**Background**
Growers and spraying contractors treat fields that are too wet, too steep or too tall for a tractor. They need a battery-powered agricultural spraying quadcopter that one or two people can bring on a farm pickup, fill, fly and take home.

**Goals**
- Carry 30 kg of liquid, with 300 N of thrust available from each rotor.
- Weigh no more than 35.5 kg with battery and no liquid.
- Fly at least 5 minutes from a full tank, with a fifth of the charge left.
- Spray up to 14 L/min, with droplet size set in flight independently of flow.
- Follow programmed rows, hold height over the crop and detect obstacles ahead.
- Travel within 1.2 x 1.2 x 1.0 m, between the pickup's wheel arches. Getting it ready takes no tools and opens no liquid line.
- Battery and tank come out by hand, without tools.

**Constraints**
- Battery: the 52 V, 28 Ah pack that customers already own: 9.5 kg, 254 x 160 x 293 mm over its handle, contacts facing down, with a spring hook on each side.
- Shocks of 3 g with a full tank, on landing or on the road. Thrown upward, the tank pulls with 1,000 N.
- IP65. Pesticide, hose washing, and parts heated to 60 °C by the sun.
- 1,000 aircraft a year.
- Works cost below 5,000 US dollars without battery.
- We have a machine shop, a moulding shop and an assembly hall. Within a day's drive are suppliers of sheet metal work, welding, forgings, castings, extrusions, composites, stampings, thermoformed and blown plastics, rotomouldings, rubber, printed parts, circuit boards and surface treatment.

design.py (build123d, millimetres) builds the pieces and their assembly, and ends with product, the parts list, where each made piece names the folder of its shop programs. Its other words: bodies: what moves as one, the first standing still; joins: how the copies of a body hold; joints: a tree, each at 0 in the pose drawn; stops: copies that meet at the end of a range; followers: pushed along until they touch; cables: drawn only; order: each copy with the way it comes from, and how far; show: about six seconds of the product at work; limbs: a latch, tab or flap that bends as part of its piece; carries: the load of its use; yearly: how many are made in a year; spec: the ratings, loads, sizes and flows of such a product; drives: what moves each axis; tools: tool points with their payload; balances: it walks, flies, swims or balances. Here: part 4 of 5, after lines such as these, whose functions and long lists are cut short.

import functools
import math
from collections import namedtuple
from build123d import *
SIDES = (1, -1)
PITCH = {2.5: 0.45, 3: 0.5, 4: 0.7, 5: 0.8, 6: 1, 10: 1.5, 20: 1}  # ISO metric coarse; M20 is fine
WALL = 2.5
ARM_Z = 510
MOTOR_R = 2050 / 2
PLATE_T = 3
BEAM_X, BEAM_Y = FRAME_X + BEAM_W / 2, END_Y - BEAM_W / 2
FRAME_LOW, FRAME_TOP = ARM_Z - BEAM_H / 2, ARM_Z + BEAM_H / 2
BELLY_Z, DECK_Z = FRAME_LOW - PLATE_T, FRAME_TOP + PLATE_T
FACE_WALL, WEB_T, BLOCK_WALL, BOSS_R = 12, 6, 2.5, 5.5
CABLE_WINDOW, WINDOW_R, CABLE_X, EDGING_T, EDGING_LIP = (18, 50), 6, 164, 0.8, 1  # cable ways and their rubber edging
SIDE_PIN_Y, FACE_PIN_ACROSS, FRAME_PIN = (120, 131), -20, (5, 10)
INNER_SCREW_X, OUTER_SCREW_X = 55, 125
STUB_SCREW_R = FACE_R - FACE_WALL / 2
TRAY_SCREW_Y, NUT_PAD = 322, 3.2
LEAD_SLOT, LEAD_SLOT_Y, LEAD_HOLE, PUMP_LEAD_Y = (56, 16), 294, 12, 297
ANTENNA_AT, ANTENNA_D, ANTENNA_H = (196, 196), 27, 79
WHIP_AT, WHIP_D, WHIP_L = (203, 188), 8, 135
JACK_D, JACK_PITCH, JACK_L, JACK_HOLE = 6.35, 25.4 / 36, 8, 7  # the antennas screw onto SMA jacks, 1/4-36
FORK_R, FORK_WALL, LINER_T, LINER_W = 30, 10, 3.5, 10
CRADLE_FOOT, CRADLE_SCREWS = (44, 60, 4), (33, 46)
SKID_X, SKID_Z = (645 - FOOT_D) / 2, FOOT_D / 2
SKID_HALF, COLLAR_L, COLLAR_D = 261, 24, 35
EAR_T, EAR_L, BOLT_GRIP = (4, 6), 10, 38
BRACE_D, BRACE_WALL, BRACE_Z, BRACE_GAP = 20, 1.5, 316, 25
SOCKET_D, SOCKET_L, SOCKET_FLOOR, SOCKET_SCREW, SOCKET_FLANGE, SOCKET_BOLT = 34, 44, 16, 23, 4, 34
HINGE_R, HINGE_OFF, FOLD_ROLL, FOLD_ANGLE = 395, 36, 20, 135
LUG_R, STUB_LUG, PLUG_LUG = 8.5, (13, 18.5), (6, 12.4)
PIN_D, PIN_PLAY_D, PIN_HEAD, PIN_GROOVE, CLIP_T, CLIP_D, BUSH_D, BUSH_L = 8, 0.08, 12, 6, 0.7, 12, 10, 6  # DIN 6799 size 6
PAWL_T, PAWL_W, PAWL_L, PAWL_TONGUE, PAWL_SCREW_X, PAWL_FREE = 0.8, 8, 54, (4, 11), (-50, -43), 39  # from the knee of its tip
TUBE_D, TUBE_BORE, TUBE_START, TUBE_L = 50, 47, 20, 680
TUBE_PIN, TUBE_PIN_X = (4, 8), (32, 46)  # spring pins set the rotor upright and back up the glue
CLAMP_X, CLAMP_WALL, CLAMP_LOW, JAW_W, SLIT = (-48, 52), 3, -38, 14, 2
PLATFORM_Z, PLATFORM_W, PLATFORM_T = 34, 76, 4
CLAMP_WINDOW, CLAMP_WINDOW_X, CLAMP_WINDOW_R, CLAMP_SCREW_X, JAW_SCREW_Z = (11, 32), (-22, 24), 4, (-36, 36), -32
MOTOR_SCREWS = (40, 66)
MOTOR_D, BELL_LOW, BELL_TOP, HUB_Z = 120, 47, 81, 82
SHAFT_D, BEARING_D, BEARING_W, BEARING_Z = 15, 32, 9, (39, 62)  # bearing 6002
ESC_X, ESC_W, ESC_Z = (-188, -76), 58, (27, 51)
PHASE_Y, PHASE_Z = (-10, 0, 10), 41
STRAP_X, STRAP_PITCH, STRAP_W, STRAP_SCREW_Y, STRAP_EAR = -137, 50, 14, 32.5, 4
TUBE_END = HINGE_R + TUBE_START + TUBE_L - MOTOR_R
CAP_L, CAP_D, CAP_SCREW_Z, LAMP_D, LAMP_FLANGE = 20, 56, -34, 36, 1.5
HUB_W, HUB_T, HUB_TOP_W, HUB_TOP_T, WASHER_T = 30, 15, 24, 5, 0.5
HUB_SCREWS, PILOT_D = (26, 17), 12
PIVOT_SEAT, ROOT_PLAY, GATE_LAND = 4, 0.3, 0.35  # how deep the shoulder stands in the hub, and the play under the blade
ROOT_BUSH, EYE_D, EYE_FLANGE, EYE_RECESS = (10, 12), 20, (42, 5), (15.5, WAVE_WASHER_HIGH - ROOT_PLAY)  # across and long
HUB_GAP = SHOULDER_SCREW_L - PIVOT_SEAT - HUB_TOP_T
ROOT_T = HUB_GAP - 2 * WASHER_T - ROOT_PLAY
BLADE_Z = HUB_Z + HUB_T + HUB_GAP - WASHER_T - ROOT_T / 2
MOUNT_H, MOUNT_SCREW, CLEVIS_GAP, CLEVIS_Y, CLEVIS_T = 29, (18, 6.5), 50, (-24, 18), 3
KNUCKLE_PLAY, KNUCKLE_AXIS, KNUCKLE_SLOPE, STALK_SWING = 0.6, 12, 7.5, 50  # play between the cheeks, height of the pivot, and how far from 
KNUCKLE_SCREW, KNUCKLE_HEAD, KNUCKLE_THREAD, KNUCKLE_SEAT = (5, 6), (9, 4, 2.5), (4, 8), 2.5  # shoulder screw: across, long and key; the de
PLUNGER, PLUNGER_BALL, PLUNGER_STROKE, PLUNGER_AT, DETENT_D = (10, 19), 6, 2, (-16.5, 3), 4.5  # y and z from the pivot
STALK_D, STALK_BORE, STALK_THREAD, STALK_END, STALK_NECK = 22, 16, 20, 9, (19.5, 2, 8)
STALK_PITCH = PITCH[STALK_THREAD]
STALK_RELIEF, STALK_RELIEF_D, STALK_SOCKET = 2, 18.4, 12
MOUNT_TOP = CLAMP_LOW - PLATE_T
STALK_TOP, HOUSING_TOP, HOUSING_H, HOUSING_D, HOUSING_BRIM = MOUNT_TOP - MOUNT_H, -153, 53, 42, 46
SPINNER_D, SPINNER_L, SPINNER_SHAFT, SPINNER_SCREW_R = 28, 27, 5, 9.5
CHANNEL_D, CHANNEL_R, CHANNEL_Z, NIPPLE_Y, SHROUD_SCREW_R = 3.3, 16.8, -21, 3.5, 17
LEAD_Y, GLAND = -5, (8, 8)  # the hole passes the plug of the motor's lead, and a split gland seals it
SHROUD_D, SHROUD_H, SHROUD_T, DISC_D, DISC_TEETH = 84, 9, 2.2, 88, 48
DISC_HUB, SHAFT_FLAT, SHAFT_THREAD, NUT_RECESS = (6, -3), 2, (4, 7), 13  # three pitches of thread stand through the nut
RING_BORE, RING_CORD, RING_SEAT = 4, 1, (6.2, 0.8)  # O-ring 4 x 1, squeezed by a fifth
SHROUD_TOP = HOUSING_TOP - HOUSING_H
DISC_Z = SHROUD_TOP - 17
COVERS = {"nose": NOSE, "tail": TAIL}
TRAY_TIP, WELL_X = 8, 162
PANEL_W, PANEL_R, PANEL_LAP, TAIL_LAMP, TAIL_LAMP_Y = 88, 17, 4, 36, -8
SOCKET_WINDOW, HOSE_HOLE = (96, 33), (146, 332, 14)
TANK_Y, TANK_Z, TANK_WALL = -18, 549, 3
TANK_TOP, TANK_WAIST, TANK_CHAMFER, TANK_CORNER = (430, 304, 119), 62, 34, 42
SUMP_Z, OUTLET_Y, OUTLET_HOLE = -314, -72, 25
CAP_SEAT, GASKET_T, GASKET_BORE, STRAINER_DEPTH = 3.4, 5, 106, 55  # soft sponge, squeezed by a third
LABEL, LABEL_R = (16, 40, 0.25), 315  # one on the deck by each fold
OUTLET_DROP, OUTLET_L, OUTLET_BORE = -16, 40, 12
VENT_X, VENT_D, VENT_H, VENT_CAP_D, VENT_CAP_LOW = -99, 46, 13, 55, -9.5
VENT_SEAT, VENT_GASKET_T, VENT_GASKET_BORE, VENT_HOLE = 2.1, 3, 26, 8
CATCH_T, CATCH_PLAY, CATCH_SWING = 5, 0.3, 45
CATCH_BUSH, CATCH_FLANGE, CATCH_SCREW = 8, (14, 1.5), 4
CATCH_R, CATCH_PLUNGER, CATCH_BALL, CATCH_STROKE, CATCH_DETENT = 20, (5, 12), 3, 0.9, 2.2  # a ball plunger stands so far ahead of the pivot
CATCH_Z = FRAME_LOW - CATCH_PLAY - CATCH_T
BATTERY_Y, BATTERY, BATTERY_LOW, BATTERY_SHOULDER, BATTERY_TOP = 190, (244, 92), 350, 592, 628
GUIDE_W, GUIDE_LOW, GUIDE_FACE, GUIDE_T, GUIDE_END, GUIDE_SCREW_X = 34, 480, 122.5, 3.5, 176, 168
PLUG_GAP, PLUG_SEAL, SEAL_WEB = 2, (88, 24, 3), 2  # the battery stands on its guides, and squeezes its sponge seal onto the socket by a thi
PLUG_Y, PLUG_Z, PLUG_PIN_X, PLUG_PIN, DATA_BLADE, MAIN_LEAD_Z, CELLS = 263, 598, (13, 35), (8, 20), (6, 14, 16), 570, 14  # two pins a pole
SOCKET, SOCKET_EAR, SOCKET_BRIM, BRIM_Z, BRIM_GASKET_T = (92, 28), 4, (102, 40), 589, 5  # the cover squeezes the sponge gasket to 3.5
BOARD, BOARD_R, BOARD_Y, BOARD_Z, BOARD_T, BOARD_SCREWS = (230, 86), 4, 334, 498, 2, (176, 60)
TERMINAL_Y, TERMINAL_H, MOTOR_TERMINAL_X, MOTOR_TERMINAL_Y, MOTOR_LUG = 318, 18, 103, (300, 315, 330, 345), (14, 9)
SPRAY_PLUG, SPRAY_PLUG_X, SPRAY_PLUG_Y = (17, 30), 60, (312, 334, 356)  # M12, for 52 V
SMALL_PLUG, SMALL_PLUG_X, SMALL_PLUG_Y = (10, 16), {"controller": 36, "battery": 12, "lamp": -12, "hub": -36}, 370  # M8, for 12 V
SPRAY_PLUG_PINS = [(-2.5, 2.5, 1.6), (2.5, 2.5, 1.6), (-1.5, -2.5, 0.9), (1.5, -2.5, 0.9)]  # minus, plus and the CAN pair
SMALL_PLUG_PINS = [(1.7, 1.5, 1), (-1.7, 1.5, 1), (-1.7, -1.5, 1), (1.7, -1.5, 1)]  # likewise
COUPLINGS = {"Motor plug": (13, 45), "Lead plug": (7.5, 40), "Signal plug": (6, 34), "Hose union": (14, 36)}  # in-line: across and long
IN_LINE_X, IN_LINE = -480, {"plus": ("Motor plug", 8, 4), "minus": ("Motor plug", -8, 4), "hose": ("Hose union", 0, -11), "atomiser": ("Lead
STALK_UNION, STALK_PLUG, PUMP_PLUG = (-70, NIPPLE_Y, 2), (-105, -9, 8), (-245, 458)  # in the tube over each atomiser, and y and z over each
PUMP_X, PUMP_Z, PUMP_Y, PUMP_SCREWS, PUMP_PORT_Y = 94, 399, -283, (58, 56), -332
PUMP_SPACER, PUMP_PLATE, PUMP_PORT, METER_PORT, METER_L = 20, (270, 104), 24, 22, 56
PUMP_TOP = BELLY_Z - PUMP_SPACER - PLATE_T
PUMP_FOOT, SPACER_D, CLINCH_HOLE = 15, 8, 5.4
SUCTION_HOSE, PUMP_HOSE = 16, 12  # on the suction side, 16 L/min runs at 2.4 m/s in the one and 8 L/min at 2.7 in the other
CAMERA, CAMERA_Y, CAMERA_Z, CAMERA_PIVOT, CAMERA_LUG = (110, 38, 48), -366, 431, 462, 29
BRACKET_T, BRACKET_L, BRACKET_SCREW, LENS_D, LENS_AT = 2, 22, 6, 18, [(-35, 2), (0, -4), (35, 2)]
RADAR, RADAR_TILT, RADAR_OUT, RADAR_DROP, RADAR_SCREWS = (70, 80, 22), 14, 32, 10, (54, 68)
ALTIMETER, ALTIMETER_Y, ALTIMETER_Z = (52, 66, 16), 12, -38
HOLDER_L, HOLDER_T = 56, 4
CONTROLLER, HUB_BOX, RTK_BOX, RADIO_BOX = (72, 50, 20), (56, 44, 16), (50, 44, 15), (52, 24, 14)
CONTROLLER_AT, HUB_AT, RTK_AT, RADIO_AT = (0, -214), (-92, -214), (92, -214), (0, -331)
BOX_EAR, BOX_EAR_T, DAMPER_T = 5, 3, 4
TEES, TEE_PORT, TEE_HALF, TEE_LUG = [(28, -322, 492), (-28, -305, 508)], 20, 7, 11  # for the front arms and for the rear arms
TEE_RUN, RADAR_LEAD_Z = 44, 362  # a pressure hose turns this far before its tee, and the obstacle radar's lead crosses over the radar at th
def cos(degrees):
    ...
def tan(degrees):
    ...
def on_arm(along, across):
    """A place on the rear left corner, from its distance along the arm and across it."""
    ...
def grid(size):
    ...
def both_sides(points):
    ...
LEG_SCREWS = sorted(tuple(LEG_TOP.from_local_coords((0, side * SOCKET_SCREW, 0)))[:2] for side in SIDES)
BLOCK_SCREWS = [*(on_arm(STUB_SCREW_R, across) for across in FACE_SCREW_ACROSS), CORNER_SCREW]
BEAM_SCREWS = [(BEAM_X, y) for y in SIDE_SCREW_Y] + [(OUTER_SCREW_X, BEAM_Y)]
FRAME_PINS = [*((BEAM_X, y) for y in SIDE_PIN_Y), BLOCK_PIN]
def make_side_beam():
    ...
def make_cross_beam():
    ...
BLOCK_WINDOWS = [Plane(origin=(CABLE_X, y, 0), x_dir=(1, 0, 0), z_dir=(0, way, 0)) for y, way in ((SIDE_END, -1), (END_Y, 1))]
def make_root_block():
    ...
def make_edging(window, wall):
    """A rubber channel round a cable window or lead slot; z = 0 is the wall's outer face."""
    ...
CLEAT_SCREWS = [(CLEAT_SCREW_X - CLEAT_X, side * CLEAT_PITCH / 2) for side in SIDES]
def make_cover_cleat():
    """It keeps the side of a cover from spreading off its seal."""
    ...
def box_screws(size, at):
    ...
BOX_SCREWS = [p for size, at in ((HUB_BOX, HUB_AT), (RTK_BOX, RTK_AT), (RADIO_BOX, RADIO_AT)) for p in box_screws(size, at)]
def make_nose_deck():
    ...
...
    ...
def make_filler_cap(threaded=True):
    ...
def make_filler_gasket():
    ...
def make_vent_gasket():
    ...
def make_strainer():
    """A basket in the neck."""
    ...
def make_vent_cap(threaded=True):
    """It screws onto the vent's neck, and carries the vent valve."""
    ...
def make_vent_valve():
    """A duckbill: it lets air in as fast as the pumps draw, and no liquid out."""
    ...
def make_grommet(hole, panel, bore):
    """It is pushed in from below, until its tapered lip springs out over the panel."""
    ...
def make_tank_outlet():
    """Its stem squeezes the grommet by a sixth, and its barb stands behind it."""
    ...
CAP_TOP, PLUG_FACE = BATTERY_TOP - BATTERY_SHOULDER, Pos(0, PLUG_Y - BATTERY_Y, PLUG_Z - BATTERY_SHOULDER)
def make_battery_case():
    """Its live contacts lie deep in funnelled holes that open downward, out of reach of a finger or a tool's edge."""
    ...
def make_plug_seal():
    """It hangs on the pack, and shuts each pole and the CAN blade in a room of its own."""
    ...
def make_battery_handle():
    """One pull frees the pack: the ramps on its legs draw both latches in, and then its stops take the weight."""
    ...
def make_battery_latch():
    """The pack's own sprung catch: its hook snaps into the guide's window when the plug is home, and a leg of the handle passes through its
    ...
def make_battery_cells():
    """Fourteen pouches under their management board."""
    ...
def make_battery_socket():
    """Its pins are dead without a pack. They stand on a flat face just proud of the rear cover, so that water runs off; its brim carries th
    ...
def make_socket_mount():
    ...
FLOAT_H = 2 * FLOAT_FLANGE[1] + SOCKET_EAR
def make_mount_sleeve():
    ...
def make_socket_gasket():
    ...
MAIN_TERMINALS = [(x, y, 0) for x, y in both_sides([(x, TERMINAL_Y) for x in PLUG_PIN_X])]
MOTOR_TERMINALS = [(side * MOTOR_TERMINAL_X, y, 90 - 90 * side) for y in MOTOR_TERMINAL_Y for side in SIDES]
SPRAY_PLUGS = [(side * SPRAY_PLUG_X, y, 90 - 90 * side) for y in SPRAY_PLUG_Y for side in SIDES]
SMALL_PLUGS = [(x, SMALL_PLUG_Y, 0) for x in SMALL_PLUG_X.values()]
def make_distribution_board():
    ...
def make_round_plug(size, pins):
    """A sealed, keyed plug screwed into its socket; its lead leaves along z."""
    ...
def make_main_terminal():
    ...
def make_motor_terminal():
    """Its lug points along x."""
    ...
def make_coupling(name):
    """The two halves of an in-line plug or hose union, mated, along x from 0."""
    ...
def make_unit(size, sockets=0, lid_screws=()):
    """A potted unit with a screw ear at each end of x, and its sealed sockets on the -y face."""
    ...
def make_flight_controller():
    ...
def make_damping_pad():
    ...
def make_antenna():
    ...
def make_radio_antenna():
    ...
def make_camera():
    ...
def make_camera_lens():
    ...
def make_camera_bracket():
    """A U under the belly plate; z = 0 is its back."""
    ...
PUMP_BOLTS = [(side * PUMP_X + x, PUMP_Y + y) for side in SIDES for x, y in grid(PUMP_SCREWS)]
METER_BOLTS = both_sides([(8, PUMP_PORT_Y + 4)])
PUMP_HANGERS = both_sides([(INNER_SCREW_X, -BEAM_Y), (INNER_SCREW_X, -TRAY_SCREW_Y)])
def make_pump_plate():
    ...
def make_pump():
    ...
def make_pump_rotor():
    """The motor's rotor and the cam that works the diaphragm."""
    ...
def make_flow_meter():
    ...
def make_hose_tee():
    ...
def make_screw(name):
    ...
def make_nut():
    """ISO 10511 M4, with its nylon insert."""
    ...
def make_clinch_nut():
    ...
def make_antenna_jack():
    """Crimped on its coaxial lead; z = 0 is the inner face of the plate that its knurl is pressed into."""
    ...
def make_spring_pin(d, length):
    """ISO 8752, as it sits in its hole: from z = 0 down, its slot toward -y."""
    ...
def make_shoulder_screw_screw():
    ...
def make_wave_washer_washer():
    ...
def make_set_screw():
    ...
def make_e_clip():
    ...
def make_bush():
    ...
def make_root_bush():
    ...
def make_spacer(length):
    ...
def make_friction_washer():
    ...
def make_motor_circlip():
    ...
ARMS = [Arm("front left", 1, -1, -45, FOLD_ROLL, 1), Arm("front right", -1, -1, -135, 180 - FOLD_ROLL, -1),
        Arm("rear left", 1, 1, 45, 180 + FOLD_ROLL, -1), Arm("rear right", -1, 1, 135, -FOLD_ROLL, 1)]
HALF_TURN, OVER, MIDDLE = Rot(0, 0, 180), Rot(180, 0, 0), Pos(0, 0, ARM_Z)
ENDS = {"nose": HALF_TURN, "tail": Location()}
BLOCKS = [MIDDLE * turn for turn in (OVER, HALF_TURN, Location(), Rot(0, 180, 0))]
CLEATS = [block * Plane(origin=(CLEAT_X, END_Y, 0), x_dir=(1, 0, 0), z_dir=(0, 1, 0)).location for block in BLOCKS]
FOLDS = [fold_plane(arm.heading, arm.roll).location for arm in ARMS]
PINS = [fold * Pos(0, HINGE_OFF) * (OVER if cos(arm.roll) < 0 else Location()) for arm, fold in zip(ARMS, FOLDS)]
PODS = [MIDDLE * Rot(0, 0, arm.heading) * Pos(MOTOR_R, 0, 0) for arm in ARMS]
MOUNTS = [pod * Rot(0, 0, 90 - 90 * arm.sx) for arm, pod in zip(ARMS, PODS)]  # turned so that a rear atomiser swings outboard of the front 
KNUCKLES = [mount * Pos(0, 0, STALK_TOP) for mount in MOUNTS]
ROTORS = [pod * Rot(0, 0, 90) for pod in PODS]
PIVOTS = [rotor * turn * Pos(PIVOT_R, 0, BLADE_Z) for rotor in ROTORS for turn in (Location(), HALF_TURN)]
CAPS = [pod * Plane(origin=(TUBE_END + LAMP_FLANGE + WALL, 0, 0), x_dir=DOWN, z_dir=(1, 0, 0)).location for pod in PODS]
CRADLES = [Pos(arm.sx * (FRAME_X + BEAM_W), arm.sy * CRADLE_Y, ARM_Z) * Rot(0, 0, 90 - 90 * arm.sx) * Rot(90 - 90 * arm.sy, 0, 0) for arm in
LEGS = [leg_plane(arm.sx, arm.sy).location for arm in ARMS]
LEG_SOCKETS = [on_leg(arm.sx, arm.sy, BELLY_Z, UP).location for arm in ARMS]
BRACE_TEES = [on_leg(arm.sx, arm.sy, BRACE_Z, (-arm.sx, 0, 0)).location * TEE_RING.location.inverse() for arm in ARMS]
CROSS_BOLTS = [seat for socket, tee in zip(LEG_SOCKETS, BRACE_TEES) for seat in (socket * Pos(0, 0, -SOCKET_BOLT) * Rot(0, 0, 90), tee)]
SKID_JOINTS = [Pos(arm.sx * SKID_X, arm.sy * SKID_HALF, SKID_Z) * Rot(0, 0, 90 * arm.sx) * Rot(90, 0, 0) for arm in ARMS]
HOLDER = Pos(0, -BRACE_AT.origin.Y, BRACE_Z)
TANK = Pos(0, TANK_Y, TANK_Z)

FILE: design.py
CATCHES = [Pos(side * BEAM_X, 0, CATCH_Z + CATCH_T / 2) * Rot(0, 90 - 90 * side, 0) * Pos(0, 0, -CATCH_T / 2) for side in SIDES]
PACK = Pos(0, BATTERY_Y, BATTERY_SHOULDER)
VENT = TANK * Pos(VENT_X, 0, TANK_TOP[2] + VENT_H)
PUMPS = [Pos(side * PUMP_X, PUMP_Y, PUMP_Z) for side in SIDES]
BOARD_TOP = BOARD_Z + BOARD_T


def aim(at, way):
    return Plane(origin=at, z_dir=way).location


def each(frames, *places):
    return [frame * place for frame in frames for place in places]


def from_above(points, z):
    return [Pos(x, y, z) for x, y in points]


def from_below(points, z):
    return [Pos(x, y, z) * OVER for x, y in points]


def corners(points):
    return [(arm.sx * x, arm.sy * y) for arm in ARMS for x, y in points]


def on_board(places):
    return [Pos(x, y, BOARD_TOP) * Rot(0, 0, turn) for x, y, turn in places]


def in_line(name):
    return each(PODS, *(Pos(IN_LINE_X, y, z) for coupling, y, z in IN_LINE.values() if coupling == name))

PLATE_SCREWS = corners([*BEAM_SCREWS, *BLOCK_SCREWS])
STUB_SCREWS = corners([on_arm(STUB_SCREW_R, 0)])
AT = {
    "Side beam": [Pos(side * BEAM_X, 0, ARM_Z) * Rot(0, 0, -90 * side) for side in SIDES],
    "Cross beam": each(ENDS.values(), Pos(0, BEAM_Y, ARM_Z)),
    "Root block": BLOCKS,
    "Window edging": each(BLOCKS, *(wall.location for wall in BLOCK_WINDOWS)),
    "Slot edging": [Pos(0, -LEAD_SLOT_Y, z) for z in (DECK_Z, FRAME_LOW, PUMP_TOP + PLATE_T)],
    "Nose deck": [HALF_TURN * Pos(0, 0, FRAME_TOP)],
    "Nose belly plate": [HALF_TURN * Pos(0, 0, BELLY_Z)],
    "Tail deck": [Pos(0, 0, FRAME_TOP)],
    "Tail belly plate": [Pos(0, 0, BELLY_Z)],
    "Deck screw": from_above([*PLATE_SCREWS, *both_sides([(INNER_SCREW_X, -BEAM_Y)])], DECK_Z),
    "Belly screw": from_below([*PLATE_SCREWS, *both_sides([(INNER_SCREW_X, BEAM_Y)])], BELLY_Z),
    "Block screw": from_above([*STUB_SCREWS, *corners(LEG_SCREWS[1:]), *corners(LEG_SCREWS[:1])[:2]], DECK_Z) + from_below(STUB_SCREWS, BELLY_Z),
    "Frame pin": from_above(corners(FRAME_PINS), DECK_Z) + from_below(corners(FRAME_PINS), BELLY_Z),
    "Cover cleat": CLEATS,
    "Cleat screw": each(CLEATS, *from_above(CLEAT_SCREWS, PLATE_T)),
    "Tank pad": [Pos(side * BEAM_X, 0, FRAME_TOP) for side in SIDES],
    "Tank catch": CATCHES,
    "Catch bush": from_below(both_sides([(BEAM_X, 0)]), FRAME_LOW),
    "Catch screw": from_below(both_sides([(BEAM_X, 0)]), CATCH_Z - CATCH_FLANGE[1]),
    "Catch stop screw": from_below(both_sides([(BEAM_X, CATCH_R)]), FRAME_LOW),
    "Catch plunger body": from_below(both_sides([(BEAM_X, -CATCH_R)]), FRAME_LOW),
    "Catch plunger ball": from_below(both_sides([(BEAM_X, -CATCH_R)]), FRAME_LOW),
    "Battery guide": each([Pos(0, BATTERY_Y, DECK_Z)], Location(), HALF_TURN),
    "Guide bolt": from_above(both_sides(LEG_SCREWS[:1]), DECK_Z + GUIDE_T),
    "Guide screw": from_above(both_sides([(GUIDE_SCREW_X, BATTERY_Y)]), DECK_Z + GUIDE_T),
    "Cradle": CRADLES,
    "Cradle liner": each(CRADLES, FORK.offset(-LINER_W / 2).location),
    "Cradle screw": each(CRADLES, *(aim((CRADLE_FOOT[2], y, z), (1, 0, 0)) for y, z in grid(CRADLE_SCREWS))),
    "Leg A": LEGS[1:3],
    "Leg B": LEGS[::3],
    "Foot sleeve": LEGS,
    "Skid": [Pos(side * SKID_X, 0, SKID_Z) * Rot(0, 0, 90) for side in SIDES],
    "Skid splice": SKID_JOINTS,
    "Skid collar": SKID_JOINTS,
    "Collar screw": each(SKID_JOINTS, Pos(pinch_screw(0, COLLAR_D))),
    "Leg socket": LEG_SOCKETS,
    "Socket screw": from_below(corners(LEG_SCREWS), BELLY_Z - SOCKET_FLANGE),
    "Brace tee": BRACE_TEES,
    "Brace": each(ENDS.values(), Pos(0, BRACE_AT.origin.Y, BRACE_Z)),
    "Leg bolt": each(CROSS_BOLTS, aim((0, BOLT_GRIP / 2 + 0.04, 0), (0, 1, 0))),
    "Leg nut": each(CROSS_BOLTS, aim((0, -BOLT_GRIP / 2 - 0.04, 0), (0, -1, 0))),
    "Radar holder": [HOLDER],
    "Holder screw": [HOLDER * Pos(pinch_screw(side * HOLDER_L / 4, HOLDER_D)) for side in SIDES],
    "Obstacle radar": [HOLDER * RADAR_FACE.location],
    "Terrain radar": [HOLDER * ALTIMETER_FACE.location],
    "Radar screw": [HOLDER * face.location * at for face, size in ((RADAR_FACE, RADAR), (ALTIMETER_FACE, ALTIMETER)) for at in from_above(box_screws(size, (0, 0)), BOX_EAR_T)],
    "Fold stub": FOLDS,
    "Fold plug": FOLDS,
    "Hinge bush": each(PINS, *(turn * Pos(0, 0, PLUG_LUG[0] + 0.2) for turn in (Location(), OVER))),
    "Hinge pin": each(PINS, Pos(0, 0, PIN_SEAT)),
    "Pin clip": each(PINS, Pos(0, 0, -PIN_SEAT - CLIP_T) * Rot(0, 0, 180)),
    "Lock sleeve": FOLDS,
    "Sleeve pawl": each(FOLDS, PAWL.location),
    "Pawl screw": each(FOLDS, *(PAWL.location * Pos(x, 0, PAWL_T) for x in PAWL_SCREW_X)),
    "Arm tube": each(PODS, Pos(TUBE_END - TUBE_L, 0, 0)),
    "Tube pin": [fold * Rot(-90 - FOLD_ROLL * arm.sx, 0, 0) * Pos(x, 0, TUBE_BORE / 2 + TUBE_PIN[1]) for arm, fold in zip(ARMS, FOLDS) for x in TUBE_PIN_X],
    "Motor plug": in_line("Motor plug"),
    "Lead plug": in_line("Lead plug") + each(PODS, Pos(STALK_PLUG)) + [Pos(side * PUMP_X, *PUMP_PLUG) * Rot(0, 0, 90) for side in SIDES],
    "Signal plug": in_line("Signal plug"),
    "Hose union": in_line("Hose union") + each(PODS, Pos(STALK_UNION)),
    "Motor clamp": PODS,
    "Clamp screw": each(PODS, *(aim((x, JAW_W, JAW_SCREW_Z), (0, 1, 0)) for x in CLAMP_SCREW_X)),
    "Motor base": PODS,
    "Motor stator": PODS,
    "Motor winding": PODS,
    "Motor bell": ROTORS,
    "Motor flux ring": ROTORS,
    "Motor magnets": ROTORS,
    "Motor bearing outer ring": each(PODS, *(Pos(0, 0, z) for z in BEARING_Z)),
    "Motor bearing inner ring": each(PODS, *(Pos(0, 0, z) for z in BEARING_Z)),
    "Motor circlip": each(PODS, Pos(0, 0, BEARING_Z[0] - 1)),
    "Motor screw": each(PODS, *from_below(grid(MOTOR_SCREWS), PLATFORM_Z - PLATFORM_T)),
    "Speed controller": PODS,
    "Controller boot": each(PODS, Pos(STRAP_X, 0, ESC_Z[0])),
    "Controller strap": each(PODS, Pos(STRAP_X, 0, 0)),
    "Strap screw": each(each(PODS, Pos(STRAP_X, 0, 0)), *from_below(STRAP_SCREWS, -SLIT / 2 - STRAP_EAR)),
    "Tip lamp": each(CAPS, Pos(0, 0, -WALL - LAMP_FLANGE)),
    "Lamp cap": CAPS,
    "Cap screw": each(CAPS, aim((-CAP_SCREW_Z, CAP_EAR[0] + 0.1, -5.5), (0, 1, 0))),
    "Hub": each(ROTORS, Pos(0, 0, HUB_Z)),
    "Hub plate": each(ROTORS, Pos(0, 0, HUB_Z + HUB_T + HUB_GAP)),
    "Hub screw": each(ROTORS, *from_above(grid(HUB_SCREWS), HUB_Z + HUB_T)),
    "Wave washer": each(PIVOTS, Pos(0, 0, HUB_Z + HUB_T + WASHER_T - BLADE_Z)),
    "Friction washer": each(PIVOTS, Pos(0, 0, HUB_Z + HUB_T - BLADE_Z), Pos(0, 0, ROOT_T / 2)),
    "Pivot screw": each(PIVOTS, Pos(0, 0, HUB_Z + HUB_T - PIVOT_SEAT - BLADE_Z)),
    "Root bush": each(PIVOTS, Pos(0, 0, (EYE_RECESS[1] - ROOT_BUSH[1]) / 2)),
    "Blade eye": PIVOTS,
    "Blade CW": [at for k, at in enumerate(PIVOTS) if ARMS[k // 2].spin < 0],
    "Blade CCW": [at for k, at in enumerate(PIVOTS) if ARMS[k // 2].spin > 0],
    "Atomiser plate": each(PODS, Pos(0, 0, MOUNT_TOP)),
    "Hose bush": each(PODS, Pos(0, 0, CLAMP_LOW)),
    "Stalk clevis": each(MOUNTS, Pos(0, 0, MOUNT_TOP)),
    "Clevis screw": each(PODS, *from_below(MOUNT_SCREWS, MOUNT_TOP - CLEVIS_T)),
    "Stalk knuckle": KNUCKLES,
    "Knuckle screw": each(KNUCKLES, *(aim((side * (KNUCKLE_HALF - KNUCKLE_SEAT), 0, KNUCKLE_AXIS), (side, 0, 0)) for side in SIDES)),
    "Plunger body": each(KNUCKLES, aim((KNUCKLE_HALF, PLUNGER_Y, PLUNGER_Z), (1, 0, 0))),
    "Plunger ball": each(KNUCKLES, aim((KNUCKLE_HALF, PLUNGER_Y, PLUNGER_Z), (1, 0, 0))),
    "Stalk": each(PODS, Pos(0, 0, STALK_TOP)),
    "Atomiser housing": each(PODS, Pos(0, 0, HOUSING_TOP)),
    "Channel plug": each(PODS, aim((0, HOUSING_BRIM / 2 - 0.3, HOUSING_TOP + CHANNEL_Z), (0, 1, 0))),
    "Hose nipple": each(PODS, Pos(0, NIPPLE_Y, HOUSING_TOP - STALK_SOCKET)),
    "Lead gland": each(PODS, Pos(0, LEAD_Y, HOUSING_TOP - STALK_SOCKET)),
    "Atomiser motor": each(PODS, Pos(0, 0, SHROUD_TOP)),
    "Atomiser rotor": each(PODS, Pos(0, 0, SHROUD_TOP)),
    "Atomiser shroud": each(PODS, Pos(0, 0, SHROUD_TOP)),
    "Spout seal": each(PODS, Pos(0, CHANNEL_R, SHROUD_TOP - RING_SEAT[1] / 2)),
    "Shroud screw": each(PODS, *from_below([*both_sides([(SPINNER_SCREW_R, 0)]), *SHROUD_SCREWS], SHROUD_TOP - SHROUD_T)),
    "Atomiser disc": each(PODS, Pos(0, 0, DISC_Z)),
    "Disc nut": each(PODS, Pos(0, 0, DISC_Z + DISC_HUB[1]) * OVER),
    "Canopy": [HALF_TURN],
    "Rear cover": [Location()],
    "Canopy seal": [HALF_TURN],
    "Rear cover seal": [Location()],
    "Nose tray": [HALF_TURN],
    "Tail tray": [Location()],
    "Nose panel": [HALF_TURN * cover_front("nose").location],
    "Tail panel": [cover_front("tail").location],
    "Tail lamp": [cover_front("tail").location * Pos(0, TAIL_LAMP_Y)],
    "Cover screw": [ENDS[end] * at for end, cover in COVERS.items() for at in from_above(both_sides([(WELL_X, cover.well_y)]), DECK_Z + WALL)],
    "Post screw": [ENDS[end] * at for end, cover in COVERS.items() for at in from_below(both_sides([cover.post]), cover.post_top - WALL)],
    "Tray screw": from_below(both_sides([(INNER_SCREW_X, TRAY_SCREW_Y)]), BELLY_Z),
    "Tray nut": each(ENDS.values(), *from_above(both_sides([(INNER_SCREW_X, TRAY_SCREW_Y)]), FRAME_LOW + NUT_PAD)),
    "Tank": [TANK],
    "Filler cap": [TANK * FILLER.location],
    "Filler gasket": [TANK * FILLER.location * Pos(0, 0, CAP_SEAT - GASKET_T)],
    "Strainer": [TANK * FILLER.location],
    "Warning label": [Pos(0, 0, DECK_Z) * Rot(0, 0, arm.heading) * Pos(LABEL_R, 0, 0) for arm in ARMS],
    "Vent cap": [VENT],
    "Vent gasket": [VENT * Pos(0, 0, VENT_SEAT - VENT_GASKET_T)],
    "Vent valve": [VENT * Pos(0, 0, VENT_SEAT)],
    "Outlet grommet": [TANK * Pos(0, OUTLET_Y, SUMP_Z)],
    "Tank outlet": [TANK * Pos(0, OUTLET_Y, SUMP_Z)],
    "Battery case": [PACK],
    "Battery cells": [PACK],
    "Battery latch": [PACK, PACK * HALF_TURN],
    "Battery handle": [PACK],
    "Plug seal": [PACK * PLUG_FACE * Pos(0, 0, -PLUG_SEAL[2])],
    "Battery socket": [Pos(0, PLUG_Y, DECK_Z)],
    "Socket gasket": [Pos(0, PLUG_Y, BRIM_Z)],
    "Socket mount": from_above(both_sides([(INNER_SCREW_X, BEAM_Y)]), DECK_Z),
    "Mount sleeve": from_above(both_sides([(INNER_SCREW_X, BEAM_Y)]), DECK_Z),
    "Battery socket screw": from_above(both_sides([(INNER_SCREW_X, BEAM_Y)]), DECK_Z + FLOAT_H + 1),
    "Distribution board": [Pos(0, BOARD_Y, BOARD_Z)],
    "Board screw": [Pos(x, y, BOARD_TOP) for x, y, _ in tray_bosses("tail")],
    "Main terminal": on_board(MAIN_TERMINALS),
    "Motor terminal": on_board(MOTOR_TERMINALS),
    "Spray plug": on_board(SPRAY_PLUGS),
    "Small plug": on_board(SMALL_PLUGS),
    "Damping pad": [Pos(*CONTROLLER_AT, DECK_Z)],
    "Flight controller": [Pos(*CONTROLLER_AT, DECK_Z + DAMPER_T)],
    "CAN hub": [Pos(*HUB_AT, DECK_Z)],
    "RTK receiver": [Pos(*RTK_AT, DECK_Z)],
    "Radio receiver": [Pos(*RADIO_AT, DECK_Z) * HALF_TURN],
    "Box screw": from_above(BOX_SCREWS, DECK_Z + BOX_EAR_T),
    "Antenna socket": each([HALF_TURN], *from_below(both_sides([ANTENNA_AT]), FRAME_TOP), *from_above(both_sides([WHIP_AT]), FRAME_LOW)),
    "RTK antenna": each([HALF_TURN], *from_above(both_sides([ANTENNA_AT]), DECK_Z)),
    "Radio antenna": each([HALF_TURN], *from_above(both_sides([WHIP_AT]), BELLY_Z)),
    "Camera bracket": [Pos(0, CAMERA_Y, BELLY_Z)],
    "Bracket screw": from_below([(0, CAMERA_Y + side * BRACKET_SCREW) for side in SIDES], BELLY_Z - BRACKET_T),
    "Camera": [Pos(0, CAMERA_Y, CAMERA_Z)],
    "Camera lens": [aim((x, CAMERA_Y - CAMERA[1] / 2, CAMERA_Z + z), (0, -1, 0)) for x, z in LENS_AT],
    "Camera bolt": [aim((CAMERA_LUG / 2 + BRACKET_T, CAMERA_Y, CAMERA_PIVOT), (1, 0, 0))],
    "Camera nut": [aim((-CAMERA_LUG / 2 - BRACKET_T, CAMERA_Y, CAMERA_PIVOT), (-1, 0, 0))],
    "Pump plate": [Pos(0, 0, PUMP_TOP)],
    "Pump spacer": from_above(PUMP_HANGERS, PUMP_TOP + PLATE_T),
    "Hanger screw": from_below(PUMP_HANGERS, PUMP_TOP),
    "Pump": PUMPS,
    "Pump rotor": PUMPS,
    "Flow meter": [Pos(0, PUMP_PORT_Y, PUMP_Z)],
    "Meter screw": from_above(METER_BOLTS, PUMP_TOP + PLATE_T),
    "Pump nut": from_above(PUMP_BOLTS, PUMP_TOP + PLATE_T),
    "Pump screw": from_below(PUMP_BOLTS, PUMP_TOP - PUMP_FOOT),
    "Lead grommet": from_above(both_sides([(PUMP_X, -PUMP_LEAD_Y)]), BELLY_Z),
    "Hose grommet": from_above(both_sides([(HOSE_HOLE[0], -HOSE_HOLE[1])]), FRAME_LOW),
    "Hose tee": [Pos(at) for at in TEES],
    "Tee screw": [Pos(x - TEE_LUG, y - TEE_LUG, z + 3) for x, y, z in TEES],
}
# Screws that go into tapped metal are set with medium threadlocker, which is not drawn
FASTENERS = {"Deck screw": "ISO7380 M4x10", "Belly screw": "ISO7380 M4x10", "Block screw": "ISO7380 M5x14", "Guide bolt": "ISO7380 M5x16", "Guide screw": "ISO7380 M3x8",
             "Cleat screw": "ISO7380 M3x10", "Cradle screw": "ISO7380 M4x10", "Collar screw": "ISO4762 M4x12", "Socket screw": "ISO4762 M5x16", "Leg bolt": "ISO4762 M4x45",
             "Holder screw": "ISO4762 M4x12", "Radar screw": "ISO7380 M3x8", "Pawl screw": "ISO7380 M3x6", "Clamp screw": "ISO4762 M4x25", "Motor screw": "ISO4762 M4x10",
             "Strap screw": "ISO4762 M3x12", "Cap screw": "TAPPING 2.9x13", "Hub screw": "ISO7380 M4x25", "Clevis screw": "ISO7380 M4x12",
             "Shroud screw": "ISO7045 M2.5x6", "Cover screw": "ISO7380 M3x6", "Post screw": "TAPPING 3.5x13", "Tray screw": "ISO4762 M4x12", "Battery socket screw": "ISO4762 M4x20",
             "Board screw": "TAPPING 2.9x9.5", "Box screw": "ISO7380 M3x6", "Bracket screw": "ISO7380 M3x6", "Camera bolt": "ISO4762 M4x40", "Hanger screw": "ISO4762 M4x35",
             "Meter screw": "ISO7380 M4x10", "Pump screw": "ISO4762 M4x25", "Tee screw": "TAPPING 2.9x9.5", "Catch screw": "ISO7380 M4x14", "Catch stop screw": "ISO4762 M5x8"}


def placed(name, piece=None):
    piece = piece or make_screw(FASTENERS[name])
    return [at * piece for at in AT[name]]


# Rails
#   52 V, 190 A in hover and 520 A for seconds at full thrust, on a pack sagged to 46 V: battery, socket, two 25 mm2 leads and two terminals a pole, distribution board.
#     The battery's switch and fuse cut it; the radio disarms the motors. Every branch but the rotors' has a ceramic fuse 6.3 x 32 that breaks 10 kA at 125 V DC; a short draws 5 kA.
#   12 V for flight, 1.1 A: a 20 W converter of its own on the board, for 75 V and surges to 100; one trunk, with the CAN pair, to the flight controller.
#   12 V for accessories, 1.5 A: the second converter; a fused trunk to the CAN hub, and a fused lead to the tail lamp.
# Loads
#   Rotor motors, 150 A peak: three phase leads from their speed controllers, which sense the rotor's position; these take up to 130 A by two 10 mm2 leads, and a signal lead from the flight controller.
#   Tip lamps: 5 V from the speed controllers.
#   Atomisers, 6 A, and pumps, 2 A: their own drivers, with 52 V and CAN by a fused four-core lead from the board. Their M12 plugs fit none of the M8 sockets for 12 V.
#   Camera, radars and flow meter: 12 V and CAN from the hub. RTK receiver and radio: from the flight controller, with a coaxial lead to each antenna's socket.
#   The battery reports charge, current, cell voltages and temperatures on CAN, by the blade between the socket's pins and a lead to the board.
# Liquid: tank outlet, flow meter, one pump for the front and one for the rear pair, a tee, a hose through each arm and stalk, and a check valve that stops the drip.
# Each arm's leads and hose are cut 200 longer than they are drawn, so that it folds and their couplings can be drawn out of the open fold; the spare length lies in the tube
# Those of each atomiser are 150 longer, so that its stalk swings and its two couplings come out through the hose bush
# A braided sleeve covers each arm's loom from the board to the speed controller, and another each atomiser's hose and lead from its bush into the stalk; they are not drawn
BEND = 3.4  # diameters
LANE_X = {"near": CABLE_X + 4, "far": CABLE_X - 4}
LANES = {"atomiser": (4, 16), "signal": (3, 11.5), "plus": (6, 5), "minus": (6, -2), "hose": (8, -11)}  # diameter, and height above the arm's axis
TOP_LANE, LOW_LANE, PUMP_LANE_X, TRUNK_LANE_X = ARM_Z + 21.5, ARM_Z - 20, CABLE_X - 3.5, CABLE_X + 3.5
SENSOR_LANE_Y, RADIO_PORT_Y, RADIO_PORT_X = -LEAD_SLOT_Y - 2.5, RADIO_AT[1] + RADIO_BOX[1] / 2 + 2, {"aerial": 16.5, "video": 5.5, "control": -5.5}
ARCH_Z, SPRAY_TOP, SMALL_TOP = BOARD_TOP + 46, BOARD_TOP + SPRAY_PLUG[1], BOARD_TOP + SMALL_PLUG[1]


def xyz(vector):
    return [round(v, 4) for v in vector]


def on(body, points, frame=Location()):
    return [(body, (frame * Pos(p)).position) for p in points]


def cable(d, finish, route):
    """Through a route of (body, corner), each corner rounded to the least radius that the cable bears."""
    ways = [(b - a).normalized() for (_, a), (_, b) in zip(route, route[1:])]
    through = [(*route[0], ways[0])]
    for (body, corner), into, out in zip(route[1:], ways, ways[1:]):
        half, radius = into.get_angle(out) / 2, BEND * d
        if half < 0.5:
            through.append((body, corner, out))
            continue
        through.append((body, corner - into * radius * tan(half), into))
        if half > 25:
            through.append((body, corner + (out - into).normalized() * radius * (1 / cos(half) - 1), (into + out).normalized()))
        through.append((body, corner + out * radius * tan(half), out))
    return {"d": d, "finish": finish, "through": [[body, xyz(at), xyz(way)] for body, at, way in [*through, (*route[-1], ways[-1])]]}


def lead(d, points, finish="black rubber"):
    return cable(d, finish, on("frame", points))


def beyond(start, name):
    """The far end of a coupling that lies along x."""
    return (start[0] + COUPLINGS[name][1], *start[1:])

def arm_cables(k):
    arm, boom = ARMS[k], f"{ARMS[k].name} arm"
    sx, rear = arm.sx, arm.sy > 0
    aft_x, fore_x = (sx * LANE_X[lane] for lane in (("near", "far") if rear else ("far", "near")))

    def run(kind, finish, start, end):
        """The frame's loom, through the fold to its coupling, and the arm's own from there."""
        (d, z), (name, *place), lane = LANES[kind], IN_LINE[kind], start[-1][0]
        joint = on("frame", [(HINGE_R - MOTOR_R - 30, 0, z)], PODS[k]) + on(boom, [(HINGE_R - MOTOR_R + 60, 0, z), (IN_LINE_X - 30, *place), (IN_LINE_X, *place)], PODS[k])
        away = beyond((IN_LINE_X, *place), name)
        return [cable(d, finish, on("frame", [*start, (lane, arm.sy * abs(lane), ARM_Z + z)]) + joint),
                cable(d, finish, on(boom, [away, (away[0] + 30, *place), (-350, 0, z), *end], PODS[k]))]

    def hung(d, finish, start, y, end):
        """From a coupling in the tube, down the stalk."""
        return cable(d, finish, on(boom, [start, (0, y, start[2]), (0, y, CLAMP_LOW)], PODS[k]) + on(f"{arm.name} stalk", [(0, y, STALK_TOP), (0, y, end)], PODS[k]))

    cables, inlet = [], ESC_Z[0]
    for n, (pole, finish, rise_x) in enumerate((("plus", "red rubber", -4), ("minus", "black rubber", 8))):
        y, z = MOTOR_TERMINAL_Y[2 * rear + n], LANES[pole][1]
        lug = (sx * (MOTOR_TERMINAL_X + MOTOR_LUG[0]), y, BOARD_TOP + MOTOR_LUG[1])
        cables += run(pole, finish, [lug, (lug[0] + sx * 6, *lug[1:]), (aft_x, y, ARM_Z + z)], [(STRAP_X + rise_x - (inlet - z), 0, z), (STRAP_X + rise_x, 0, inlet)])
    y, z = SPRAY_PLUG_Y[2 * rear], LANES["atomiser"][1]
    cables += run("atomiser", "black rubber", [(sx * SPRAY_PLUG_X, y, SPRAY_TOP), (sx * SPRAY_PLUG_X, y, ARCH_Z), (aft_x, (307, 334)[rear], ARM_Z + z)], [(-300, 0, z), (-240, *STALK_PLUG[1:]), STALK_PLUG])
    x, y, z = sx * (5 + 10 * rear), 4 - LEAD_SLOT_Y - 3 * (not rear), LANES["signal"][1]
    socket = (x, CONTROLLER_AT[1] - CONTROLLER[1] / 2 - 2, DECK_Z + DAMPER_T + 7.5)
    cables += run("signal", "white rubber", [socket, (x, y, socket[2]), (x, y, ARM_Z + z), (fore_x, y, ARM_Z + z)], [(-260, 0, z), (-200, 7.5, z), (STRAP_X, 7.5, z), (STRAP_X, 7.5, inlet)])
    (x, y, base), z = TEES[rear], LANES["hose"][1]
    port = (x + sx * TEE_PORT, y, base + TEE_HALF)
    cables += run("hose", "clear", [port, *[(sx * 60, y, port[2])] * rear, *[(sx * 110, y, ARM_Z + z)] * rear, (fore_x, y, ARM_Z + z)], [(-140, 0, z), (STALK_UNION[0] - 15, *STALK_UNION[1:]), STALK_UNION])
    cables += [hung(4, "black rubber", beyond(STALK_PLUG, "Lead plug"), LEAD_Y, SHROUD_TOP + SPINNER_L), hung(8, "clear", beyond(STALK_UNION, "Hose union"), NIPPLE_Y, HOUSING_TOP - STALK_SOCKET + 11)]
    cables += [cable(5, "black rubber", on(boom, [(ESC_X[1] + 5, y, PHASE_Z), (-MOTOR_D / 2, y, PHASE_Z)], PODS[k])) for y in PHASE_Y]
    return cables + [cable(2.5, "black rubber", on(boom, [(STRAP_X, -7.5, inlet), (STRAP_X, -7.5, 15), (TUBE_END - 16, -7.5, 15)], PODS[k]))]


def side_cables(k):
    """What each side has: two main leads, a trunk, a pump's lead and hoses, and two aerial leads."""
    side, port_y = SIDES[k], PUMP_PORT_Y
    mains = [lead(10, [(side * x, PLUG_Y + 20, MAIN_LEAD_Z), (side * x, TERMINAL_Y, MAIN_LEAD_Z), (side * x, TERMINAL_Y, BOARD_TOP + TERMINAL_H)], ("red rubber", "black rubber")[k]) for x in PLUG_PIN_X]
    lane, plug, x, (y, z) = side * PUMP_LANE_X, (side * SPRAY_PLUG_X, SPRAY_PLUG_Y[1]), side * PUMP_X, PUMP_PLUG
    pump = lead(4, [(*plug, SPRAY_TOP), (*plug, ARCH_Z), (lane, 322, TOP_LANE), (lane, -PUMP_LEAD_Y, TOP_LANE), (x, -PUMP_LEAD_Y, TOP_LANE), (x, -PUMP_LEAD_Y, z), (x, y, z)])
    y += COUPLINGS["Lead plug"][1]
    pigtail = lead(4, [(x, y, z), (x, y + 16, z), (x, y + 16, PUMP_Z + 14), (x, PUMP_Y + 49, PUMP_Z + 14)])
    lane, plug = side * TRUNK_LANE_X, (SMALL_PLUG_X[("controller", "hub")[k]], SMALL_PLUG_Y)
    end = [(25, CONTROLLER_AT[1] - CONTROLLER[1] / 2 - 2, DECK_Z + DAMPER_T + 7.5), (HUB_AT[0] - 22, HUB_AT[1] - HUB_BOX[1] / 2 - 2, DECK_Z + 7.5)][k]
    trunk = lead(4, [(*plug, SMALL_TOP), (*plug, ARCH_Z + 4), (lane, 338, TOP_LANE), (lane, -304, TOP_LANE), (side * (90 + 24 * k), -304, end[2]), *[(end[0], -304, end[2])] * (1 - k), end])
    (tee_x, tee_y, base), hose_x = TEES[k], side * HOSE_HOLE[0]
    z, turn_y = base + TEE_HALF, tee_y - TEE_PORT - TEE_RUN
    pressure = lead(8, [(side * (PUMP_X + PUMP_PORT), port_y, PUMP_Z), (hose_x, port_y, PUMP_Z), (hose_x, port_y, z), (tee_x, turn_y, z), (tee_x, tee_y - TEE_PORT, z)], "clear")
    suction = lead(PUMP_HOSE, [(side * METER_PORT, port_y, PUMP_Z), (side * (PUMP_X - PUMP_PORT), port_y, PUMP_Z)], "clear")
    aerials = []
    for (jack_x, jack_y), jack_z, lane_z, socket in ((ANTENNA_AT, DECK_Z - JACK_L, ARM_Z + 11.5, (RTK_AT[0] + 11 * side, RTK_AT[1] - RTK_BOX[1] / 2 - 2)), (WHIP_AT, BELLY_Z + JACK_L, LOW_LANE + 3, None)):
        inside = [(side * jack_x, -jack_y, jack_z), (side * jack_x, -jack_y, lane_z + 7 * bool(socket)), (side * CABLE_X, -jack_y - 30, lane_z)]
        if socket:
            tail = [(side * CABLE_X, -310, lane_z), (side * 100, -310, DECK_Z + 7.5), (socket[0], -300 + 10 * side, DECK_Z + 7.5), (*socket, DECK_Z + 7.5)]
        else:
            tail = [(side * CABLE_X, -313, lane_z), (side * 95, -313, lane_z), (side * 95, -313, DECK_Z + 7.5), *((side * RADIO_PORT_X["aerial"], y, DECK_Z + 7.5) for y in (-305, RADIO_PORT_Y))]
        aerials.append(lead(2, inside + tail))
    return [*mains, pump, pigtail, trunk, pressure, suction, *aerials]


def sensor_lead(n, tail):
    """From a port of the hub down through the edged slots in deck, belly plate and pump plate."""
    port, x, y = (HUB_AT[0] + 11 * (n - 1), HUB_AT[1] - HUB_BOX[1] / 2 - 2, DECK_Z + 7.5), (-20, -10, 10, 20)[n], SENSOR_LANE_Y
    return lead(3, [port, (port[0], port[1] - 36 + 6 * n, port[2] + 8), (x, y + 16, port[2] + 8), (x, y, port[2] - 4), *((x if p[0] is None else p[0], y if p[1] is None else p[1], p[2]) for p in tail)])


def radar_port(face, size, out):
    return tuple((HOLDER * face.location * Pos(0, -size[1] / 2 - 2 - out, 7.5)).position)


OUTLET_END = (0, TANK_Y + OUTLET_Y - OUTLET_L, TANK_Z + SUMP_Z + OUTLET_DROP)
CONTROLLER_SIDE = (CONTROLLER[0] / 2, CONTROLLER_AT[1], DECK_Z + DAMPER_T + 7.5)
LAMP_LEAD = (AT["Tail lamp"][0] * Pos(-SMALL_PLUG_X["lamp"], 0, -8)).position
CABLES = [*(each_cable for k in range(len(ARMS)) for each_cable in arm_cables(k)), *side_cables(0), *side_cables(1),
          lead(SUCTION_HOSE, [OUTLET_END, (0, -200, OUTLET_END[2]), (0, -200, PUMP_Z), (0, PUMP_PORT_Y + METER_L, PUMP_Z)], "clear"),
          sensor_lead(0, [(None, None, RADAR_LEAD_Z), (*radar_port(RADAR_FACE, RADAR, 14)[:2], RADAR_LEAD_Z), radar_port(RADAR_FACE, RADAR, 14), radar_port(RADAR_FACE, RADAR, 0)]),
          sensor_lead(1, [(None, None, CAMERA_Z + 4), (-22, -320, CAMERA_Z + 4), (-22, CAMERA_Y + CAMERA[1] / 2, CAMERA_Z + 4)]),
          sensor_lead(2, [(None, None, PUMP_Z + 34), (7, -304, PUMP_Z + 17)]),
          sensor_lead(3, [(None, None, 440), (radar_port(ALTIMETER_FACE, ALTIMETER, 14)[0], -240, 380), radar_port(ALTIMETER_FACE, ALTIMETER, 14), radar_port(ALTIMETER_FACE, ALTIMETER, 0)]),
          lead(3, [CONTROLLER_SIDE, (48, CONTROLLER_AT[1], CONTROLLER_SIDE[2]), (48, -262, DECK_Z + 7.5), (RTK_AT[0], -262, DECK_Z + 7.5), (RTK_AT[0], RTK_AT[1] - RTK_BOX[1] / 2 - 2, DECK_Z + 7.5)]),
          lead(3, [(-25, CONTROLLER_AT[1] - CONTROLLER[1] / 2 - 2, CONTROLLER_SIDE[2]), (-25, -270, DECK_Z + 24), (RADIO_PORT_X["control"], -290, DECK_Z + 24),
                   *((RADIO_PORT_X["control"], y, DECK_Z + 7.5) for y in (-306, RADIO_PORT_Y))]),
          lead(3, [(22, CAMERA_Y + CAMERA[1] / 2, CAMERA_Z + 4), (22, -322, CAMERA_Z + 4), (RADIO_PORT_X["video"], -310, CAMERA_Z + 4),
                   *((RADIO_PORT_X["video"], SENSOR_LANE_Y, z) for z in (CAMERA_Z + 4, DECK_Z + 7.5)), (RADIO_PORT_X["video"], RADIO_PORT_Y, DECK_Z + 7.5)]),
          lead(3, [(0, PLUG_Y + 20, MAIN_LEAD_Z), (0, 340, MAIN_LEAD_Z), *((SMALL_PLUG_X["battery"], SMALL_PLUG_Y, z) for z in (ARCH_Z, SMALL_TOP))]),
          lead(3, [*((SMALL_PLUG_X["lamp"], SMALL_PLUG_Y, z) for z in (SMALL_TOP, LAMP_LEAD.Z)), tuple(LAMP_LEAD)])]


if __name__ == "__main__":
    assembly = Compound(children=[
        *placed("Side beam", make_side_beam()),  # Side beam
        *placed("Cross beam", make_cross_beam()),  # Cross beam
        *placed("Root block", make_root_block()),  # Root block
        *placed("Window edging", make_edging(CABLE_WINDOW, BLOCK_WALL)),  # Window edging
        *placed("Slot edging", make_edging(LEAD_SLOT, PLATE_T)),  # Slot edging
        *placed("Nose deck", make_nose_deck()),  # Nose deck
        *placed("Nose belly plate", make_nose_belly_plate()),  # Nose belly plate
        *placed("Tail deck", make_tail_deck()),  # Tail deck
        *placed("Tail belly plate", make_tail_belly_plate()),  # Tail belly plate
        *placed("Deck screw"),  # Deck screw
        *placed("Belly screw"),  # Belly screw
        *placed("Block screw"),  # Block screw
        *placed("Frame pin", make_spring_pin(*FRAME_PIN)),  # Frame pin
        *placed("Cover cleat", make_cover_cleat()),  # Cover cleat
        *placed("Cleat screw"),  # Cleat screw
        *placed("Tank pad", make_tank_pad()),  # Tank pad
        *placed("Tank catch", make_tank_catch()),  # Tank catch
        *placed("Catch bush", make_catch_bush()),  # Catch bush
        *placed("Catch screw"),  # Catch screw
        *placed("Catch stop screw"),  # Catch stop screw
        *placed("Catch plunger body", make_plunger_body(CATCH_PLUNGER, CATCH_BALL, CATCH_STROKE)),  # Catch plunger body
        *placed("Catch plunger ball", make_plunger_ball(CATCH_BALL, CATCH_BALL_Z)),  # Catch plunger ball
        *placed("Battery guide", make_battery_guide()),  # Battery guide
        *placed("Guide bolt"),  # Guide bolt
        *placed("Guide screw"),  # Guide screw
        *placed("Cradle", make_cradle()),  # Cradle
        *placed("Cradle liner", make_cradle_liner()),  # Cradle liner
        *placed("Cradle screw"),  # Cradle screw
        *placed("Leg A", make_leg_a()),  # Leg A
        *placed("Leg B", make_leg_b()),  # Leg B
        *placed("Foot sleeve", make_foot_sleeve()),  # Foot sleeve
        *placed("Skid", make_skid()),  # Skid
        *placed("Skid splice", make_skid_splice()),  # Skid splice
        *placed("Skid collar", make_skid_collar()),  # Skid collar
        *placed("Collar screw"),  # Collar screw
        *placed("Leg socket", make_leg_socket()),  # Leg socket
        *placed("Socket screw"),  # Socket screw
        *placed("Brace tee", make_brace_tee()),  # Brace tee
        *placed("Brace", make_brace()),  # Brace
        *placed("Leg bolt"),  # Leg bolt
        *placed("Leg nut", make_nut()),  # Leg nut
        *placed("Radar holder", make_radar_holder()),  # Radar holder
        *placed("Holder screw"),  # Holder screw
        *placed("Obstacle radar", make_unit(RADAR, 1, grid(RADAR_SCREWS))),  # Obstacle radar
        *placed("Terrain radar", make_unit(ALTIMETER, 1)),  # Terrain radar
        *placed("Radar screw"),  # Radar screw
        *placed("Fold stub", make_fold_stub()),  # Fold stub
        *placed("Fold plug", make_fold_plug()),  # Fold plug
        *placed("Hinge bush", make_bush()),  # Hinge bush
        *placed("Hinge pin", make_hinge_pin()),  # Hinge pin
        *placed("Pin clip", make_e_clip()),  # Pin clip
        *placed("Lock sleeve", make_lock_sleeve()),  # Lock sleeve
        *placed("Sleeve pawl", make_sleeve_pawl()),  # Sleeve pawl
        *placed("Pawl screw"),  # Pawl screw
        *placed("Arm tube", make_arm_tube()),  # Arm tube
        *placed("Tube pin", make_spring_pin(*TUBE_PIN)),  # Tube pin
        *placed("Motor plug", make_coupling("Motor plug")),  # Motor plug
        *placed("Lead plug", make_coupling("Lead plug")),  # Lead plug
        *placed("Signal plug", make_coupling("Signal plug")),  # Signal plug
        *placed("Hose union", make_coupling("Hose union")),  # Hose union
        *placed("Motor clamp", make_motor_clamp()),  # Motor clamp
        *placed("Clamp screw"),  # Clamp screw
        *placed("Motor base", make_motor_base()),  # Motor base
        *placed("Motor stator", make_motor_stator()),  # Motor stator
        *placed("Motor winding", make_motor_winding()),  # Motor winding
        *placed("Motor bell", make_motor_bell()),  # Motor bell
        *placed("Motor flux ring", make_motor_flux_ring()),  # Motor flux ring
        *placed("Motor magnets", make_motor_magnets()),  # Motor magnets
        *placed("Motor bearing outer ring", make_bearing_outer()),  # Motor bearing outer ring
        *placed("Motor bearing inner ring", make_bearing_inner()),  # Motor bearing inner ring
        *placed("Motor circlip", make_motor_circlip()),  # Motor circlip
        *placed("Motor screw"),  # Motor screw
        *placed("Speed controller", make_speed_controller()),  # Speed controller
        *placed("Controller boot", make_controller_boot()),  # Controller boot
        *placed("Controller strap", make_controller_strap()),  # Controller strap
        *placed("Strap screw"),  # Strap screw
        *placed("Tip lamp", make_tip_lamp()),  # Tip lamp
        *placed("Lamp cap", make_lamp_cap()),  # Lamp cap
        *placed("Cap screw"),  # Cap screw
        *placed("Hub", make_hub()),  # Hub
        *placed("Hub plate", make_hub_plate()),  # Hub plate
        *placed("Hub screw"),  # Hub screw
        *placed("Wave washer", make_wave_washer_washer()),  # Wave washer
        *placed("Friction washer", make_friction_washer()),  # Friction washer
        *placed("Pivot screw", make_shoulder_screw_screw()),  # Pivot screw
        *placed("Root bush", make_root_bush()),  # Root bush
        *placed("Blade eye", make_blade_eye()),  # Blade eye
        *placed("Blade CW", make_blade_cw()),  # Blade CW
        *placed("Blade CCW", make_blade_ccw()),  # Blade CCW
        *placed("Atomiser plate", make_atomiser_plate()),  # Atomiser plate
        *placed("Hose bush", make_hose_bush()),  # Hose bush
        *placed("Stalk clevis", make_stalk_clevis()),  # Stalk clevis
        *placed("Clevis screw"),  # Clevis screw
        *placed("Stalk knuckle", make_stalk_knuckle()),  # Stalk knuckle
        *placed("Knuckle screw", make_knuckle_screw()),  # Knuckle screw
        *placed("Plunger body", make_plunger_body(PLUNGER, PLUNGER_BALL, PLUNGER_STROKE)),  # Plunger body
        *placed("Plunger ball", make_plunger_ball(PLUNGER_BALL, BALL_Z)),  # Plunger ball
        *placed("Stalk", make_stalk()),  # Stalk
        *placed("Atomiser housing", make_atomiser_housing()),  # Atomiser housing
        *placed("Channel plug", make_set_screw()),  # Channel plug
        *placed("Hose nipple", make_hose_nipple()),  # Hose nipple
        *placed("Lead gland", make_lead_gland()),  # Lead gland
        *placed("Atomiser motor", make_atomiser_motor()),  # Atomiser motor
        *placed("Atomiser rotor", make_atomiser_rotor()),  # Atomiser rotor
        *placed("Atomiser shroud", make_atomiser_shroud()),  # Atomiser shroud
        *placed("Spout seal", make_spout_seal()),  # Spout seal
        *placed("Shroud screw"),  # Shroud screw
        *placed("Atomiser disc", make_atomiser_disc()),  # Atomiser disc
        *placed("Disc nut", make_nut()),  # Disc nut
        *placed("Canopy", make_canopy()),  # Canopy
        *placed("Rear cover", make_rear_cover()),  # Rear cover
        *placed("Canopy seal", make_cover_seal("nose")),  # Canopy seal
        *placed("Rear cover seal", make_cover_seal("tail")),  # Rear cover seal
        *placed("Nose tray", make_nose_tray()),  # Nose tray
        *placed("Tail tray", make_tail_tray()),  # Tail tray
        *placed("Nose panel", make_nose_panel()),  # Nose panel
        *placed("Tail panel", make_tail_panel()),  # Tail panel
        *placed("Tail lamp", make_tail_lamp()),  # Tail lamp
        *placed("Cover screw"),  # Cover screw
        *placed("Post screw"),  # Post screw
        *placed("Tray screw"),  # Tray screw
        *placed("Tray nut", make_nut()),  # Tray nut
        *placed("Tank", make_tank()),  # Tank
        *placed("Filler cap", make_filler_cap()),  # Filler cap
        *placed("Filler gasket", make_filler_gasket()),  # Filler gasket
        *placed("Strainer", make_strainer()),  # Strainer
        *placed("Warning label", make_warning_label()),  # Warning label
        *placed("Vent cap", make_vent_cap()),  # Vent cap
        *placed("Vent gasket", make_vent_gasket()),  # Vent gasket
        *placed("Vent valve", make_vent_valve()),  # Vent valve
        *placed("Outlet grommet", make_grommet(OUTLET_HOLE, TANK_WALL, OUTLET_HOLE - 6)),  # Outlet grommet
        *placed("Tank outlet", make_tank_outlet()),  # Tank outlet
        *placed("Battery case", make_battery_case()),  # Battery case
        *placed("Battery cells", make_battery_cells()),  # Battery cells
        *placed("Battery latch", make_battery_latch()),  # Battery latch
        *placed("Battery handle", make_battery_handle()),  # Battery handle
        *placed("Plug seal", make_plug_seal()),  # Plug seal
        *placed("Battery socket", make_battery_socket()),  # Battery socket
        *placed("Socket gasket", make_socket_gasket()),  # Socket gasket
        *placed("Socket mount", make_socket_mount()),  # Socket mount
        *placed("Mount sleeve", make_mount_sleeve()),  # Mount sleeve
        *placed("Battery socket screw"),  # Battery socket screw
        *placed("Distribution board", make_distribution_board()),  # Distribution board
        *placed("Board screw"),  # Board screw
        *placed("Main terminal", make_main_terminal()),  # Main terminal
        *placed("Motor terminal", make_motor_terminal()),  # Motor terminal
        *placed("Spray plug", make_round_plug(SPRAY_PLUG, SPRAY_PLUG_PINS)),  # Spray plug
        *placed("Small plug", make_round_plug(SMALL_PLUG, SMALL_PLUG_PINS)),  # Small plug
        *placed("Damping pad", make_damping_pad()),  # Damping pad
        *placed("Flight controller", make_flight_controller()),  # Flight controller
        *placed("CAN hub", make_unit(HUB_BOX, 5)),  # CAN hub
        *placed("RTK receiver", make_unit(RTK_BOX, 3)),  # RTK receiver
        *placed("Radio receiver", make_unit(RADIO_BOX, 4)),  # Radio receiver
        *placed("Box screw"),  # Box screw
        *placed("Antenna socket", make_antenna_jack()),  # Antenna socket
        *placed("RTK antenna", make_antenna()),  # RTK antenna
        *placed("Radio antenna", make_radio_antenna()),  # Radio antenna
        *placed("Camera bracket", make_camera_bracket()),  # Camera bracket
        *placed("Bracket screw"),  # Bracket screw
        *placed("Camera", make_camera()),  # Camera
        *placed("Camera lens", make_camera_lens()),  # Camera lens
        *placed("Camera bolt"),  # Camera bolt
        *placed("Camera nut", make_nut()),  # Camera nut
        *placed("Pump plate", make_pump_plate()),  # Pump plate
        *placed("Pump spacer", make_spacer(PUMP_SPACER)),  # Pump spacer
        *placed("Hanger screw"),  # Hanger screw
        *placed("Pump", make_pump()),  # Pump
        *placed("Pump rotor", make_pump_rotor()),  # Pump rotor
        *placed("Flow meter", make_flow_meter()),  # Flow meter
        *placed("Meter screw"),  # Meter screw
        *placed("Pump nut", make_clinch_nut()),  # Pump nut
        *placed("Pump screw"),  # Pump screw
        *placed("Lead grommet", make_grommet(LEAD_HOLE, PLATE_T, 8)),  # Lead grommet
        *placed("Hose grommet", make_grommet(HOSE_HOLE[2], WALL, 10)),  # Hose grommet
        *placed("Hose tee", make_hose_tee()),  # Hose tee
        *placed("Tee screw"),  # Tee screw
    ])


# ---------------------------------------------------------------- product
def every(*names):
    return [f"{name}-{k + 1}" for name in names for k in range(len(AT[name]))]


def share(k, *names, parts=4):
    """The copies on one arm or leg, or with parts=2 at one end or side."""
    return [copy for name in names for n in [len(AT[name]) // parts] for copy in every(name)[k * n:(k + 1) * n]]


def one(k, name):
    return f"{name}-{k + 1}"


def axes(copy):
    name, number = copy.rsplit("-", 1)
    return Plane(AT[name][int(number) - 1])


def made(material, finish, *names, **words):
    return {name: {"folder": name.lower().replace(" ", "_"), "material": material, "finish": finish, **words} for name in names}


def bought(name, material, finish, grams, *threads):
    return {"bought": name, "material": material, "finish": finish, "grams": grams, **({"threads": list(threads)} if threads else {})}


def thread(male, d, start, end, pitch=None):
    return {"male": male, "d": d, "pitch": round(pitch or PITCH[d], 4), "from": xyz(start), "to": xyz(end)}


def tapped(d, points, z, depth):
    return [thread(False, d, (x, y, z), (x, y, z + depth)) for x, y in points]


def stalk_thread(male, *ends):
    return [thread(male, STALK_THREAD, (0, 0, z + way * STALK_RELIEF * male), (0, 0, z + way * STALK_END), STALK_PITCH) for z, way in ends]


ANODISED, BLACK = "#1e1e20 anodised aluminium", "black plastic"
